Subject: HDMI socket for our next console

Hello,

We need an HDMI Type A socket for the main board of our next games console. The plug goes in parallel to the board, and the mouth's centre must stand 7.4 mm above it to meet the opening in the case. We expect to buy 2,000,000 a year.

It must take any standard plug: 13.90 x 4.45 mm, up to 0.04 mm over. The 19 contacts carry 0.5 A each and withstand 500 V AC. We hold you to the usual forces, at most 44.1 N to push in and 9.8 to 39.2 N to pull out, and to 10,000 matings. Players trip over cables, so the mouth must still work after 40 N up or down at its lip.

Radio noise failed our last console. This socket's screening must meet a conductive gasket on all four sides of the chassis opening (16 x 6.5 mm, centred on the mouth), in one plane 3.6 mm behind the lip.

There is room for 25 mm of width, 14 mm of depth from the lip, 16 mm above the board and 3 mm below its top face. Our placement heads lift 4 g. The oven peaks at 260 °C. Whatever sits on solder paste must lie in one plane within 0.10 mm, and insulation must be rated V-0.

We're aiming at 0.45 US dollars each. You make connectors, so you know your own limits, but two came up on our visit: your toolroom won't cut slots narrower than the metal is thick, and nobody on your line can handle single contacts.

Regards,
Purchasing, console hardware

The designer's answer:

Sizes are in mm from the middle of the mouth: y runs inward and z toward the board. The "roof" is the wide side of the mouth, away from the board. The "floor" faces the board.

**1. What the plug and the trip hazard demand**

The standard fixes the mouth at 14.00 x 4.55, which leaves a nominal plug 0.05 a side. It also fixes 19 contacts at 0.5 staggered pitch.

The worst load is 40 N lifting the lip. Two pairs of solder legs stand at y 7.8 and 11.9. With the rear pair as pivot, the front pair pulls 40 x 11.9 / 4.1 = 116 N, or 58 N a leg. A front leg is 1.1 x 0.48, so it sees 110 MPa. That suits steel, so metal ties the mouth to the board.

**2. Raising the mouth 7.4 above the board**

The shell's underside ends up 4.65 above the board. I weigh three ways to fill that gap:
- A low socket on a small riser board needs a second set of 19 joints, which the price won't carry.
- Metal legs alone leave the long contact legs bare and nothing under the lip.
- A plastic body that reaches the board carries the contacts and props the mouth.

I take the third. The block fills y 6.7 to 10.9. Two walls, 0.8 thick, run forward to y 4.3 and stand on the board, so a downward wrench has a short path.

**3. Nineteen contacts that nobody picks up singly**

The plug brings the springs, so the socket's contacts can be fixed blades backed by plastic. Plain brass is then enough, and dearer spring bronze would buy nothing.

Pushing in 19 loose contacts breaks the labour limit. Instead, the strip leaves the die as one comb of ten and one of nine, and the body is moulded round both.
- Strip: 0.2 thick, bent at 0.2 inside radius.
- Blades: 0.45 wide, 0.03 proud of a tongue 10.6 x 1.0.
- Legs and feet: 0.25 wide. At 0.5 pitch that leaves 0.25 between neighbours, and 0.25 x 0.2 = 0.05 mm² carries 0.5 A at 10 A/mm².
- Tips: they dive to the middle of the nose, so a plug contact can't catch a cut end.

**4. Gripping the plug between 9.8 and 39.2 N**

A zinc casting for shell and screen loses. Counted once where they overlap, the two cover some 560 mm². At a 0.8 wall that is 560 x 0.8 x 0.0066 = 3.0 g, which leaves barely 1 g of the 4 for plastic and contacts, and zinc makes poor springs.

I choose half-hard 304 stainless strip, 0.48 thick, with six fingers cut from the shell itself:
- Two in the floor, with dimples 0.20 into the mouth.
- Two in the roof, about 0.28 in.
- One in each side, about 0.11 in.

The smallest plug at friction 0.2 sets the thickness. Strip of 0.45 would hold it with only about 8.5 N, 1.3 short of the limit, and 0.48 gives 8.5 x (0.48/0.45)³ = 10.3 N. More finger travel would use up fatigue margin instead. Strip of 0.3 would keep only (0.3/0.48)³ = 24% of the stiffness, and the grip has no such margin. The side fingers can't stand in further. I estimate 715 MPa when they are pushed flush, counting some give in the sheet at their roots, against a yield of 760, and 0.15 would take them past it. Slots are at least 0.55 wide, which the toolroom accepts.

**5. Reaching the gasket on four sides**

Flanges cut from the shell would save a piece. But the roof flange is 12.7 wide and the shell only 14.96, so folding it out would remove the sheet that holds the roof fingers.

A separate band of 0.3 stainless therefore wraps the shell and is welded to it. Its roof flange, two ears and two floor plates share the plane y 3.6. The band also stiffens the mouth and backs the roof fingers when they come flush. It bulges beside the side fingers, and windows free the floor fingers.

**6. Keeping the body still under 44.1 N**

The body slides in from behind until its block meets the floor's rear edge. A folded back cover alone would leave 0.10 of play at every mating. So a wedge, 1.0 wide, is bent 25° from the roof into a sloped recess. If it takes the whole push, it sees 44.1 / cos 25° / 0.48 mm² = 101 MPa along its length. The cover backs it up and screens the contact legs.

**7. Landing on the board**

Two pegs reach 2.7 past the board's face, the rear legs 2.3 and the front legs 1.5, so the pegs find their holes first. The body stands on the two wall noses and two rear pads, level with the feet. The shell's skirt stays 0.1 clear.

**Making, at 2,000,000 a year**

- Contacts: brass C260, progressive die, gold on blades and tips, tin on feet. Both rows run at 1.0 pitch, with carriers at opposite ends so that both combs fit the mould.
- Body: PPS-GF40, insert moulded. It is V-0 and melts some 20 °C above the oven's peak. It has 0.5° draft, pockets and back windows where steel holds the contacts, and a gate sunk 0.4 in a side groove so that its stub clears the shell.
- Shell: progressive die. The cover stays open and the wedge flat until the body is in. A dovetail closes the seam in the floor.
- Shield: progressive die, with the flanges folded at 0.3 inside radius and reliefs beside them.
- Shell and shield are nickel plated together after welding, so that they solder.
- Bought in: strip, resin and plating materials only. There are no bought components.

**Assembly**

1. Lay both combs in the mould and mould the body round them.
2. Break off the gate, cut off the carriers and level the feet.
3. Slide the shield over the shell from the front, make nine laser welds about 1 long, then plate.
4. Slide the body into the shell from behind, up to the floor's edge.
5. Bend the wedge in through the shield's notch. Fold the cover down and its wings over the side studs.
6. Gauge the mouth, check the feet and test the insulation.

**Check against the brief**

- Largest plug, 13.94 x 4.49, in a mouth of 14.00 x 4.55: 0.03 a side as drawn, to be tested on stamped shells.
- Mouth centre 7.4 above the board, gasket plane 3.6 behind the lip on four sides: met as drawn. From the mouth's centre the flanges reach 6.75 up, 6.55 down and 11.15 sideways, past the opening's edges at 3.25 and 8.
- Width 22.3 of 25, depth 12.5 of 14, height 14.15 of 16, depth below the board's face 2.7 of 3: met.
- Mass about 3.2 g of 4: met.
- 0.5 A and 500 V AC: 0.05 mm² and 0.25 gaps, to be tested.
- Feet within 0.10: drawn in one plane, to be tested after levelling.
- V-0: met by the choice of resin.
- 260 °C: to be tested, since the resin's melting point is only some 20 °C higher.
- Push-in, at most 44.1 N: I expect about 33 N at friction 0.3, to be tested.
- Pull-out, 9.8 to 39.2 N: to be tested. I expect 17 N with a nominal plug at friction 0.3, but only 8.5 x (0.48/0.45)³ = 10.3 N with the smallest plug at friction 0.2. That is only 0.5 N above the limit, and strip 0.01 thinner gives 10.3 x (0.47/0.48)³ = 9.7 N, a miss. The floor and roof fingers must be widened before release, and the smallest plug has to be in the test.
- 10,000 matings: to be tested. The side fingers see about 715 MPa of 760, and the ends of the finger slots yield in a small spot on the first push. Fatigue at both places has to be worked out first, and the fingers reshaped if it falls short.
- 40 N at the lip: to be tested. I expect 0.1 of movement and no set. The same force on a plug 15 mm out may leave the lip 0.08 bent. The largest plug has only 0.06 of play, so it could jam. I still have to ask the buyer whether that case counts; if it does, the lip must be stiffened.
- Price: not costed, so 0.45 dollars isn't shown. Material, plating, labour and tools have to be added up before tooling is ordered. Brass blades, combs and strip metal serve it.

One more trade-off and one miss remain. The side fingers reach only about 0.06 into a centred nominal plug, so they ground it lightly. All 19 tips are alike, so the 5 V contact doesn't mate later than the signals. The standard puts it last, so this stays open: the blade of contact 18 must start further in.

design.py (build123d, millimetres) builds the pieces and their assembly, and ends with product, the parts list, where each made piece names the folder of its shop programs. Its other words: bodies: what moves as one, the first standing still; joins: how the copies of a body hold; order: each copy with the way it comes from, and how far; show: about six seconds of the product at work; stands: false if it is held, hung or bolted down; mounted: what a wall, door or bench holds; set: formed after fitting; part_of: the larger machine; limbs: a latch, tab or flap that bends as part of its piece; yearly: how many are made in a year; spec: the ratings, loads, sizes and flows of such a product.

FILE: design.py
"""HDMI Type A receptacle, right angle, raised, with an outer shield. 

All pieces share one origin, the middle of the mouth: y runs into the socket, z toward the circuit board.
The roof is the wide side of the mouth (-z), the floor the narrow side (+z)."""
from math import copysign, cos, degrees, radians, sin, tan

from build123d import *


# Mating face: HDMI Type A receptacle, for a plug of 13.90 x 4.45
mouth_w, mouth_h, mouth_depth = 14.0, 4.55, 6.3
plug_w, plug_h, plug_over = 13.9, 4.45, 0.04  # the largest plug is so much over both sizes
pitch, contacts = 0.5, 19
tongue_w, tongue_t, tongue_y, tongue_key = 10.6, 1.0, 1.6, 0.45
nose_w, nose_t, nose_l, nose_key = 9.9, 0.7, 0.6, 0.3
notch_w, notch_depth = 0.3, 0.2
board_z = 7.4  # the face of the circuit board
corner_r, notch_r = 0.5, 0.25
seat, fit, room = 0.02, 0.1, 0.15  # a side: where faces bear, round the moulding, and across folds
bite = 0.04  # of ribs and wedge

# Shell
shell_t, shell_r = 0.48, 0.5
bevel = 0.15
floor_y, shell_l = 6.7, 10.4  # where the floor and the sides end
shoulder_z, ledge_l, ledge_angle, slant_angle = 1.06, 1.1, 25, 42
slot, relief_z = 0.55, 0.5
seam_x, seam_gap = 0.3, 0.04  # the die swages the seam shut; it is drawn a hair open
dovetail_y, dovetail_l, dovetail_neck, dovetail_head = 1.5, 0.7, 0.9, 1.3
front_leg_w, front_leg_z, skirt_z = 1.1, 8.9, 7.3
rear_leg_y, rear_leg_w, rear_leg_z, heel_z = 11.3, 1.2, 9.7, (5.0, 6.7)
straps, strap_w, strap_pitch = 4, 1.0, 3.2
cover_z, lip_w, lip_z, lip_slope = (-1.5, 4.5), 10.6, 5.6, 0.7
wing_y = 8.4
stud_y, stud_z, stud_d, stud_h = 9.45, 3.2, 0.65, 0.25  # locks the wing

# Six spring fingers grip the plug and ground it; "in" is how far each stands into the mouth.
# The sheet behind a floor or roof finger twists between the wide, round slot ends, and takes some 60% of its travel.
lead_angle, root_l = 30, 0.45  # of the tip that the plug rides up, and the flat at the root
floor_finger_x, floor_finger_tip, floor_finger_tip_w = 2.5, 1.25, 1.65
floor_finger_root, floor_finger_root_w, floor_slot_end = 5.7, 2.1, 0.8
floor_finger_in = 0.2
dimple_y, dimple_l, dimple_w, dimple_r, dimple_h = 1.95, 0.6, 0.45, 0.2, 0.15
roof_finger_x, roof_finger_in = 4.0, 0.29
roof_finger_tip, roof_finger_tip_w, roof_finger_crest = 3.3, 1.2, 3.9  # the tip gives in front of the flange's fold
roof_finger_root, roof_finger_root_w, roof_slot_end = 9.0, 2.5, 0.85
side_finger_z, side_finger_w, side_finger_tip, side_finger_crest = -1.35, 0.75, 1.55, 2.05
side_finger_root, side_finger_in = 6.2, 0.12

# The wedge that holds the body: the die cuts it free, and it is bent in once the body is home
wedge_root, wedge_tip, wedge_w, wedge_angle = 9.7, 7.65, 1.0, 25

# Shield
shield_t, shield_r = 0.3, 0.3
flange_y, band_y = 3.6, 6.4
relief_w, relief_l, relief_r = 0.4, 0.3, 0.15
roof_x, bulge_x, bulge_z, bulge_r = 7.55, 8.35, (-1.2, -0.3), 0.7
step_z = 0.7
flange_w, flange_z = 12.7, -6.75
ears_w, ear_w, ear_z = 22.3, 2.05, (-2.0, -0.1, 1.65)
plates_w, plate_gap, plate_z = 11.45, 0.45, 6.55
window_w, window_z, window_r = 2.45, 4.0, 0.4
window_y = 5.7
access_w, access_y = 1.6, 7.5  # the notch that the wedge is bent through

# Body
draft, block_z = 0.5, 7.0
wall_t, wall_y, wall_lead, wall_nose_t, wall_nose_l = 0.8, 4.3, 0.55, 0.45, 0.8
peg_x, peg_y, peg_z, peg_d, peg_tip_d, peg_taper_l, peg_tip_r = 4.8, 7.3, 10.1, 1.05, 0.65, 1.1, 0.2
pad_x, pad_y, pad_size = 6.1, 10.4, 0.7
roof_gap, spigot_lead = 0.25, 0.15  # room for the roof fingers, and the chamfer that finds the floor
land_x, rib_x, rib_w, rib_y = 1.45, 6.4, 0.7, (6.35, 10.2)
pocket_w, pocket_y = 11.2, 8.1  # where the mould's steel lies against the contacts
ridge_w, clamp_z = 10.0, [(1.3, 2.3), (3.5, 4.5)]  # windows through which it clamps their legs
recess_w, recess_l, recess_depth = 1.8, 1.2, 0.6  # for the wedge
gate_y, groove_w, groove_depth = 8.0, 1.4, 0.4  # the gate lies in a groove, so that its stub clears the shell

# Contacts
contact_t, contact_r = 0.2, 0.2
blade_w, tail_w, blade_proud = 0.45, 0.25, 0.03
ramp_y, ramp_angle = 2.05, 35  # the tip dives to the middle of the nose
blade_y, blade_taper = (2.9, 8.3), 0.2
leg_y, foot_y = 9.3, 12.4
knee_z, knee = 4.9, 0.75  # the leg steps back into the plastic, which locks the foot

# Centre lines of the bent strips
side_x, floor_z = (mouth_w + shell_t) / 2, (mouth_h + shell_t) / 2
ledge_x, ledge_z = side_x - ledge_l * cos(radians(ledge_angle)), shoulder_z + ledge_l * sin(radians(ledge_angle))
floor_x = ledge_x - (floor_z - ledge_z) / tan(radians(slant_angle))
shell_path = [(0, -floor_z), (side_x, -floor_z), (side_x, shoulder_z), (ledge_x, ledge_z), (floor_x, floor_z), (0, floor_z)]


def finger_path(root, crest, tip, wall, inward):
    """Root, crest and lead-in of a finger as (y, across); its crest stands so far off the wall's centre line."""
    lead = Vector(tip - crest, 0).rotate(Axis.Z, copysign(lead_angle, inward))
    return [(root, wall), (root - root_l, wall), (crest, wall + inward), (crest + lead.X, wall + inward + lead.Y)]


def tab_path(root, tip, wall, angle):
    """A straight tab as (y, z), bent toward +z by this angle."""
    length = root - root_l - tip
    return [(root, wall), (root - root_l, wall), (root - root_l - length * cos(radians(angle)), wall + length * sin(radians(angle)))]


side_finger_path = finger_path(side_finger_root, side_finger_crest, side_finger_tip, side_x, -side_finger_in)
roof_finger_path = finger_path(roof_finger_root, roof_finger_crest, roof_finger_tip, -floor_z, roof_finger_in)
floor_finger_angle = degrees((floor_finger_in - dimple_h) / (floor_finger_root - root_l - dimple_y))
floor_finger_path = tab_path(floor_finger_root, floor_finger_tip, floor_z, -floor_finger_angle)
wedge_path = tab_path(wedge_root, wedge_tip, -floor_z, wedge_angle)
block_y = shell_l + shell_r
cover_y, wing_x = block_y + fit + shell_t / 2, side_x + shell_t + seat
strap_path = [(shell_l, -floor_z), (cover_y, -floor_z), (cover_y, cover_z[0])]
wing_path = [(0, cover_y), (wing_x, cover_y), (wing_x, wing_y)]

shield_x, shield_z = side_x + (shell_t + shield_t) / 2 + seat, floor_z + (shell_t + shield_t) / 2 + seat
shield_y = wing_y - room
shield_path = [(0, -shield_z), (roof_x, -shield_z), (bulge_x, bulge_z[0]), (shield_x, bulge_z[1]), (shield_x, shield_z), (plate_gap / 2, shield_z)]
shield_radii = [shield_r, bulge_r, shield_r, shield_r]
wall_z = shield_z + shield_t / 2  # the body's walls stand under the band
face_y, fold_y = flange_y + shield_t / 2, flange_y + shield_t + shield_r  # the flanges' middle, and the band's front edge


def contact_path(side):
    """Tip, ramp, blade, leg, knee and foot as (y, z); side is -1 for the roof's row and 1 for the floor's."""
    blade_z, foot_z = side * ((tongue_t - contact_t) / 2 + blade_proud), board_z - contact_t / 2
    return [(tongue_y, 0), (ramp_y, 0), (ramp_y + abs(blade_z) / tan(radians(ramp_angle)), blade_z),
            (leg_y, blade_z), (leg_y, knee_z), (leg_y + knee, knee_z + knee), (leg_y + knee, foot_z), (foot_y, foot_z)]


contact_places = [Pos((n - (contacts - 1) / 2) * pitch, 0, 0) for n in range(contacts)]  # contacts 1 to 19

# Outlines of the flat faces; a corner is (u, v) or (u, v, radius)
blade = [(tail_w / 2, blade_y[0]), (blade_w / 2, blade_y[0] + blade_taper), (blade_w / 2, blade_y[1] - blade_taper), (tail_w / 2, blade_y[1])]
front_leg_y = floor_y + slot
skirt = [(front_leg_y, relief_z), (front_leg_y, front_leg_z, corner_r), (front_leg_y + front_leg_w, front_leg_z, corner_r),
         (front_leg_y + front_leg_w, skirt_z, notch_r), (rear_leg_y, skirt_z, notch_r), (rear_leg_y, rear_leg_z, corner_r),
         (rear_leg_y + rear_leg_w, rear_leg_z, corner_r), (rear_leg_y + rear_leg_w, heel_z[1], corner_r),
         (shell_l, heel_z[0], corner_r), (shell_l, relief_z)]
seam = [(seam_x, 0), (seam_x, dovetail_y - dovetail_neck / 2), (seam_x - dovetail_l, dovetail_y - dovetail_head / 2),
        (seam_x - dovetail_l, dovetail_y + dovetail_head / 2), (0, dovetail_y + dovetail_neck / 2), (0, floor_y)]
cover_lip = [(0, cover_z[1]), (lip_w / 2 + lip_slope, cover_z[1]), (lip_w / 2, lip_z, corner_r), (0, lip_z)]
lock_d = stud_d + 2 * room
ear_x = shield_x + shield_t / 2 + shield_r
ear = [(ear_x, ear_z[1]), (ears_w / 2 - ear_w, ear_z[1], notch_r), (ears_w / 2 - ear_w, ear_z[0], corner_r),
       (ears_w / 2, ear_z[0], corner_r), (ears_w / 2, ear_z[2], corner_r), (ear_x, ear_z[2])]


def box(u0, u1, v0, v1, r=0):
    return [(u0, v0, r), (u1, v0, r), (u1, v1, r), (u0, v1, r)]


def tab(x, root, root_w, tip, tip_w, end=slot):
    """The outline of a tab that points toward the mouth, and of the slot that frees it, whose round ends are so wide."""
    edge = [(x + root_w / 2, root), (x + tip_w / 2, tip, notch_r), (x - tip_w / 2, tip, notch_r), (x - root_w / 2, root)]
    front, back = max(tip_w / 2 + slot, root_w / 2 + fit), root_w / 2 + end
    rim = [(x - back, root), (x - front, tip - slot), (x + front, tip - slot), (x + back, root)]
    return edge, [(u, v, notch_r * end / slot if v == root else notch_r) for u, v, *_ in edge + rim]


floor_finger, floor_slot = tab(floor_finger_x, floor_finger_root, floor_finger_root_w, floor_finger_tip, floor_finger_tip_w, floor_slot_end)
roof_finger, roof_slot = tab(roof_finger_x, roof_finger_root, roof_finger_root_w, roof_finger_tip, roof_finger_tip_w, roof_slot_end)
wedge, wedge_slot = tab(0, wedge_root, wedge_w, wedge_tip, wedge_w)
side_finger, side_slot = tab(side_finger_z, side_finger_root, side_finger_w, side_finger_tip, side_finger_w)
access = box(-access_w / 2, access_w / 2, access_y, shield_y + slot, notch_r)


def mirrored(corners):
    return [(-u, *rest) for u, *rest in reversed(corners)]


def outline(corners):
    with BuildSketch() as sketch:
        with BuildLine():
            FilletPolyline([c[:2] for c in corners], radius=[c[2] if len(c) > 2 else 0 for c in corners], close=True)
        make_face()
    return sketch.sketch


def strip(path, t, radii):
    """The section of a strip of thickness t, bent along a centre line at these inside radii."""
    with BuildSketch() as sketch:
        with BuildLine():
            FilletPolyline(path, radius=[r + t / 2 for r in radii])
        trace(line_width=t)
    return sketch.sketch


def tongue_section(w, t, key):
    return outline([(-w / 2, -t / 2), (w / 2, -t / 2), (w / 2, t / 2 - key), (w / 2 - key, t / 2), (key - w / 2, t / 2), (-w / 2, t / 2 - key)])


def bent_tab(edge, path):
    """A tab of the shell's roof or floor, bent along its centre line."""
    with BuildPart() as part:
        with BuildSketch(Plane.YZ):
            add(strip(path, shell_t, [shell_r] * (len(path) - 2)))
        extrude(amount=mouth_w, both=True)
        with BuildSketch():
            add(outline(edge))
        extrude(amount=mouth_h, both=True, mode=Mode.INTERSECT)
    return part.part


def at_y(y):
    """A sketch plane in (x, z); a positive amount extrudes toward the mouth."""
    return Plane.XZ.offset(-y)


def make_contact(side):
    with BuildPart() as contact:
        with BuildSketch(Plane.YZ):
            add(strip(contact_path(side), contact_t, [contact_r] * 6))
        extrude(amount=blade_w / 2, both=True)
        with BuildSketch():  # narrow at the tip and the tail
            add(outline([(0, 0), (tail_w / 2, 0), *blade, (tail_w / 2, foot_y), (0, foot_y)]))
            mirror(about=Plane.YZ)
        extrude(amount=board_z, both=True, mode=Mode.INTERSECT)
    return contact.part


def make_long_contact():
    return make_contact(-1)


def make_short_contact():
    return make_contact(1)


def contact_rows():
    long, short = make_long_contact(), make_short_contact()
    return [place * (short if n % 2 else long) for n, place in enumerate(contact_places)]


def make_moulding():
    """The body as the mould shapes it, with the contacts' room still filled."""
    half_w, roof_z, slope = mouth_w / 2 - fit, roof_gap - mouth_h / 2, tan(radians(draft))
    standing = (Align.CENTER, Align.CENTER, Align.MIN)
    with BuildPart() as body:
        for depth in (block_z, roof_z):  # the block, drafted both ways from the tongue's middle
            with BuildSketch():
                add(outline(box(-half_w, half_w, floor_y, block_y)))
            extrude(amount=depth, taper=draft)
        chamfer(body.faces().sort_by(Axis.Z)[0].edges().sort_by(Axis.Y)[-1], shell_r)

        with BuildPart():  # the spigot: it seats on the shell's floor and slants, centres the tongue and stops the plug
            with BuildSketch(at_y(mouth_depth + spigot_lead)) as key:
                half = [(x, z, shell_r + shell_t / 2) for x, z in shell_path[1:-1]]
                add(outline(half + mirrored(half)))
                offset(amount=-shell_t / 2)
            extrude(amount=spigot_lead, taper=30)
            extrude(key.sketch, amount=mouth_depth - peg_y)
            with BuildPart(mode=Mode.INTERSECT):
                for depth in (mouth_h, roof_z):
                    with BuildSketch():
                        add(outline(box(-half_w, half_w, mouth_depth, block_y)))
                    extrude(amount=depth, taper=draft)

        with BuildSketch(at_y(tongue_y)):  # the tongue and its tapered nose
            add(tongue_section(nose_w, nose_t, nose_key))
        with BuildSketch(at_y(tongue_y + nose_l)) as tongue:
            add(tongue_section(tongue_w, tongue_t, tongue_key))
        loft()
        extrude(tongue.sketch, amount=mouth_depth - tongue_y, dir=(0, 1, 0))
        with BuildSketch(Plane.XY.offset(contact_t / 2)):  # notches where the mould holds the tips down
            with Locations((0, tongue_y)), Locations(*contact_places):
                Rectangle(notch_w, 2 * notch_depth)
        extrude(amount=tongue_t, mode=Mode.SUBTRACT)

        with BuildPart() as side:
            x = half_w - wall_z * slope
            with BuildSketch(Plane.XY.offset(wall_z)):  # the wall that carries the mouth by the shield's band; its nose stands on the board
                add(outline([(x - wall_t, peg_y), (x - wall_t, wall_y), (x - wall_t + wall_nose_t, wall_y), (x, wall_y + wall_nose_l), (x, peg_y)]))
            extrude(amount=board_z - wall_z, dir=(0, 0, 1), taper=draft)
            with BuildSketch(Plane.YZ):
                add(outline(box(wall_y + wall_nose_l, block_y, block_z, peg_z)))
                add(outline([(wall_y, wall_z), (wall_y + wall_lead, wall_z), (wall_y, wall_z + wall_lead)]))
            extrude(amount=half_w, mode=Mode.SUBTRACT)
            with Locations((pad_x, pad_y, block_z)):  # rear stand-off
                Box(pad_size, pad_size, board_z - block_z, align=standing)
            shank_l = peg_z - peg_taper_l - block_z
            with BuildSketch(Plane.XY.offset(block_z)), Locations((peg_x, peg_y)):  # locating peg
                Circle(peg_d / 2)
            extrude(amount=shank_l, taper=draft)
            with Locations((peg_x, peg_y, block_z + shank_l)):
                Cone(peg_d / 2 - shank_l * slope, peg_tip_d / 2, peg_taper_l, align=standing)
            fillet(side.edges().sort_by(Axis.Z)[-1], peg_tip_r)
            for x, crush in ((rib_x, bite), (land_x, 0)):  # a rib presses the spigot into its seat; a land backs the roof beside the wedge
                with BuildSketch(Plane.XY.offset(roof_z)):
                    add(outline(box(x - rib_w / 2, x + rib_w / 2, *rib_y)))
                extrude(amount=-roof_gap - crush, taper=45)
            mirror(about=Plane.YZ)

        with BuildSketch(Plane.XY.offset(block_z)):  # the ridge that backs the feet
            add(outline(box(-ridge_w / 2, ridge_w / 2, leg_y, block_y - block_z * slope)))
        extrude(amount=board_z - contact_t - block_z)
        for z, to, y in ((block_z, tongue_t / 2, leg_y), (-mouth_h / 2, -tongue_t / 2, leg_y - contact_r)):  # pockets down to both rows
            with BuildSketch(Plane.XY.offset(z)):
                add(outline(box(-pocket_w / 2, pocket_w / 2, pocket_y, y, notch_r)))
            extrude(amount=to - z, taper=draft, mode=Mode.SUBTRACT)
        with BuildSketch(at_y(block_y)):  # windows from the back onto the legs
            add([outline(box(-ridge_w / 2, ridge_w / 2, *z, notch_r)) for z in clamp_z])
        extrude(amount=block_y - leg_y + contact_t, taper=draft, mode=Mode.SUBTRACT)
        y, z = wedge_path[-1]
        y += bite / cos(radians(wedge_angle)) + (roof_z - z) * tan(radians(wedge_angle))
        with BuildSketch(Plane.XY.offset(roof_z)):  # the recess whose sloped front the wedge bears on
            add(outline(box(-recess_w / 2, recess_w / 2, y, y + recess_l)))
        extrude(amount=recess_depth, taper=wedge_angle, mode=Mode.SUBTRACT)
        for depth in (board_z, -mouth_h):  # the gate's groove in one side, drafted like the block
            with BuildSketch(), Locations((half_w, gate_y)):
                RectangleRounded(2 * groove_depth, groove_w, notch_r)
            extrude(amount=depth, taper=-draft, mode=Mode.SUBTRACT)
    return body.part


def make_body():
    with BuildPart() as body:
        add(make_moulding())
        add(contact_rows(), mode=Mode.SUBTRACT)
    return body.part


def make_tube():
    """The shell without its back cover, and with its wedge still flat."""
    inner_x = mouth_w / 2
    with BuildPart() as tube:
        with BuildSketch(at_y(0)):  # the keyed mouth
            add(strip(shell_path, shell_t, [shell_r] * 4))
        extrude(amount=-floor_y)
        with BuildSketch(at_y(floor_y)):  # roof and sides run on round the block
            add(strip([*shell_path[:2], (side_x, relief_z)], shell_t, [shell_r]))
        extrude(amount=floor_y - shell_l)
        with BuildSketch(Plane.YZ.offset(inner_x)):  # the skirt with its two solder legs
            add(outline(skirt))
        extrude(amount=shell_t, dir=(1, 0, 0))
        with BuildSketch(Plane.ZY.offset(shell_r - inner_x)):  # the side finger's window, through the roof's corner
            add([outline(side_finger), outline(side_slot)])
            add(outline(box(-mouth_h, side_finger_z - side_finger_w / 2, side_finger_tip - slot, side_finger_root, notch_r)))
        extrude(amount=-2 * shell_r, mode=Mode.SUBTRACT)
        with BuildSketch(Plane.YX.offset(-side_finger_z)):  # side finger
            add(strip(side_finger_path, shell_t, [shell_r] * 2))
        extrude(amount=side_finger_w / 2, both=True)
        for edge, gap, path in ((floor_finger, floor_slot, floor_finger_path), (roof_finger, roof_slot, roof_finger_path)):  # floor and roof finger
            with BuildSketch(Plane.XY.offset(path[0][1])):
                add([outline(edge), outline(gap)])
            extrude(amount=shell_t, both=True, mode=Mode.SUBTRACT)
            add(bent_tab(edge, path))
        finger = Plane(Location((floor_finger_x, *floor_finger_path[1]), (floor_finger_angle, 0, 0)))
        for z, mode in ((-shell_t / 2, Mode.ADD), (shell_t / 2, Mode.SUBTRACT)):  # the floor finger's dimple, and the hollow behind
            with BuildSketch(finger.offset(z)), Locations((0, dimple_y - floor_finger_path[1][0])):
                RectangleRounded(dimple_l + 2 * dimple_h, dimple_w + 2 * dimple_h, dimple_r + dimple_h)
            extrude(amount=-dimple_h, taper=45, mode=mode)
        for x, mode in ((inner_x + shell_t, Mode.ADD), (inner_x, Mode.SUBTRACT)):  # the half-sheared stud
            with BuildSketch(Plane.YZ.offset(x)), Locations((stud_y, stud_z)):
                Circle(stud_d / 2)
            extrude(amount=stud_h, mode=mode)
        mirror(about=Plane.YZ)

        chamfer(tube.faces().sort_by(Axis.Y)[0].inner_wires()[0].edges(), bevel)
        with BuildSketch(Plane.XY.offset(-floor_z)):  # the slot round the wedge
            add(outline(wedge_slot))
        extrude(amount=shell_t, both=True, mode=Mode.SUBTRACT)
        with BuildSketch(Plane.XY.offset(floor_z)):  # the dovetail seam
            with BuildLine():
                Polyline(seam)
            trace(line_width=seam_gap)
        extrude(amount=shell_t, both=True, mode=Mode.SUBTRACT)
    return tube.part


def make_shell():
    with BuildPart() as shell:
        for n in range(straps // 2):  # the straps that the cover folds on
            with BuildSketch(Plane.YZ.offset((n + 0.5) * strap_pitch)):
                add(strip(strap_path, shell_t, [shell_r]))
            extrude(amount=strap_w / 2, both=True)
        with BuildSketch(Plane.XY.offset(cover_z[0])):  # the back cover and its wing
            add(strip(wing_path, shell_t, [shell_r]))
        extrude(amount=cover_z[1] - cover_z[0], dir=(0, 0, 1))
        fillet(shell.edges().filter_by(Axis.X).group_by(Axis.Y)[0], corner_r)
        with BuildSketch(at_y(cover_y)):
            add(outline(cover_lip))
        extrude(amount=shell_t / 2, both=True)
        with BuildSketch(Plane.YZ.offset(wing_x)), Locations((stud_y, stud_z)):
            Circle(lock_d / 2)
        extrude(amount=shell_t, both=True, mode=Mode.SUBTRACT)
        mirror(about=Plane.YZ)
        add(make_tube())
        with BuildSketch(Plane.XY.offset(-floor_z)):  # the wedge, bent in
            add(outline(wedge))
        extrude(amount=shell_t, both=True, mode=Mode.SUBTRACT)
        add(bent_tab(wedge, wedge_path))
    return shell.part

def make_shield():
    with BuildPart() as shield:
        with BuildSketch(at_y(fold_y)):  # the band; its bulge passes the side finger
            add(strip(shield_path, shield_t, shield_radii))
        extrude(amount=fold_y - shield_y)
        with BuildSketch(Plane.YZ):  # cut back in front of the block and the legs
            add(outline(box(band_y, block_y, step_z, board_z, corner_r)))
        extrude(amount=ears_w, mode=Mode.SUBTRACT)
        for z, to, x0, x1 in ((-shield_z, flange_z, 0, flange_w / 2), (shield_z, plate_z, plate_gap / 2, plates_w / 2)):  # roof flange and plate
            with BuildSketch(Plane.YZ.offset(x0)):
                add(strip([(band_y, z), (face_y, z), (face_y, to)], shield_t, [shield_r]))
            extrude(amount=x1 - x0, dir=(1, 0, 0))
        ends = shield.edges().filter_by(Axis.Y).group_by(Axis.Z)
        fillet([ends[0].sort_by(Axis.X)[-1], *ends[-1]], corner_r)
        with BuildSketch(Plane.XY.offset(ear_z[1])):  # the ear's neck and blade
            add(strip([(shield_x, band_y), (shield_x, face_y), (ear_x + shield_t, face_y)], shield_t, [shield_r]))
        extrude(amount=ear_z[2] - ear_z[1], dir=(0, 0, 1))
        with BuildSketch(at_y(face_y)):
            add(outline(ear))
        extrude(amount=shield_t / 2, both=True)
        with BuildSketch(at_y(window_y)), Locations((floor_finger_x, 0)):  # room for the floor finger to give
            add(outline(box(-window_w / 2, window_w / 2, 0, window_z, window_r)))
        extrude(amount=window_y, mode=Mode.SUBTRACT)
        fillet(shield.edges().filter_by(Axis.Z).filter_by_position(Axis.Y, window_y - seat, window_y + seat), window_r)
        with BuildSketch(Plane.XY.offset(-shield_z)):  # the notch over the wedge
            add(outline(access))
        extrude(amount=shield_t, both=True, mode=Mode.SUBTRACT)
        for plane, edge in ((Plane.XY.offset(-shield_z), flange_w / 2), (Plane.XY.offset(shield_z), plates_w / 2), (Plane.ZY.offset(-shield_x), ear_z[2])):
            with BuildSketch(plane):  # bend reliefs beside flange, plate and ear
                add(outline(box(edge, edge + relief_w, flange_y, fold_y + relief_l, relief_r)))
            extrude(amount=shield_t, both=True, mode=Mode.SUBTRACT)
        mirror(about=Plane.YZ)
    return shield.part


lift = -flange_z
if __name__ == "__main__":
    up = Pos(0, 0, lift)
    long_contact, short_contact = make_long_contact(), make_short_contact()
    assembly = Compound(children=[
        up * make_shell(),  # Shell-1
        up * make_shield(),  # Shield-1
        up * make_body(),  # Body-1
        *[up * place * long_contact for place in contact_places[0::2]],  # Long contact
        *[up * place * short_contact for place in contact_places[1::2]],  # Short contact
    ])

# The largest plug bends each finger outward about its root. The side fingers centre it;
# the others tilt it within its play, onto the roof at the lip and onto the floor at its nose.
play_x, tilt = (mouth_w - plug_w - plug_over) / 2, (mouth_h - plug_h - plug_over) / mouth_depth


def limb(name, x, z, size, root, tip, crest, travel, axis):
    """A finger whose root is at (x, z) and which lies within size, as (across x, across z)."""
    dx, dz = size[0] / 2 + seat, size[1] / 2 + seat
    return {"name": name, "of": "Shell-1", "at": [x, root, z + lift], "axis": axis, "range": [0, round(degrees(travel / (root - crest)), 1)],
            "box": [[x - dx, tip - room, z - dz], [x + dx, root, z + dz]]}


fingers = []
for hand, s in (("left", -1), ("right", 1)):
    fingers += [limb(f"{hand} floor finger", s * floor_finger_x, floor_z, (floor_finger_root_w, 2 * slot),
                     floor_finger_root, floor_finger_tip, dimple_y, floor_finger_in - tilt * (mouth_depth - dimple_y), [-1, 0, 0]),
                limb(f"{hand} side finger", s * side_x, side_finger_z, (2 * slot, side_finger_w),
                     side_finger_root, side_finger_tip, side_finger_crest, side_finger_in - play_x, [0, 0, s]),
                limb(f"{hand} roof finger", s * roof_finger_x, -floor_z, (roof_finger_root_w, 2 * slot),
                     roof_finger_root, roof_finger_tip, roof_finger_crest, roof_finger_in - tilt * roof_finger_crest, [1, 0, 0])]
pins = [f"{'Short' if n % 2 else 'Long'} contact-{n // 2 + 1}" for n in range(contacts)]

product = {
    "name": "HDMI Type A receptacle, raised, with outer shield",
    "yearly": 2000000,
    "part_of": "games console main board",
    "stands": False,
    "mounted": ["Shell-1"],  # its four legs are soldered into the board; the feet and pegs hold there too
    "pieces": {
        # Both strips are half-hard 304 (yield 760 MPa), plated together once welded, over a nickel strike so that they solder
        "Shell": {"folder": "shell", "material": "stainless steel 304", "finish": "nickel", "set": True},
        "Shield": {"folder": "shield", "material": "stainless steel 304", "finish": "nickel"},
        "Body": {"folder": "body", "material": "PPS-GF40", "finish": "#303032 plastic"},
        # Gold lies on the blades and tips only, and tin on the feet
        "Long contact": {"folder": "long_contact", "material": "brass C260", "finish": "gold"},
        "Short contact": {"folder": "short_contact", "material": "brass C260", "finish": "gold"},
    },
    "bodies": {"socket": ["Shell-1"]},
    # Nine laser welds, about 1 long, make shell and shield one: on the roof between the fingers (two), on each side before and behind
    # the skirt's relief, at both ends of the band, and across the rear of the floor's seam
    "joins": [["Shield-1", "Shell-1", "weld"],
              ["Shell-1", "Body-1", "stake"],  # a bent wedge and a folded cover, not an upset head
              *[["Body-1", pin, "overmould"] for pin in pins]],
    "limbs": fingers,  # they curve along their length
    "order": [{"put": pins[0::2]},  # a comb of ten, on a carrier at the tips that is cut off after moulding
              {"put": pins[1::2], "from": [0, 0, 1], "travel": 10},  # a comb of nine, on a carrier at the feet
              {"put": ["Body-1"], "from": [0, 0, 1], "travel": 15},  # it is moulded round the rows and has no way in
              {"group": "screen", "steps": [{"put": ["Shell-1"]}, {"put": ["Shield-1"], "from": [0, -1, 0], "travel": 10}]},
              {"put": ["@screen"], "from": [0, -1, 0], "travel": 20}],  # with the shell's cover and wedge still flat
    "show": [{"move": {f["name"]: f["range"][end] for f in fingers if kind in f["name"]}, "seconds": 1}
             for kind, end in (("floor", 1), ("side", 1), ("roof", 1), ("roof", 0), ("side", 0), ("floor", 0))],
    "spec": {"size": [ears_w, rear_leg_y + rear_leg_w, peg_z + lift], "grams": 3.2,
             "loads": [{"on": "Body-1", "newtons": 44.1, "way": [0, 1, 0], "at": [0, mouth_depth, lift + tongue_t]},  # the plug pushed home
                       {"on": "Shell-1", "newtons": 39.2, "way": [0, -1, 0]},  # and pulled out
                       {"on": "Shell-1", "newtons": 40, "way": [0, 0, -1], "at": [0, bevel, lift - mouth_h / 2]}]},  # the cable wrenched
}
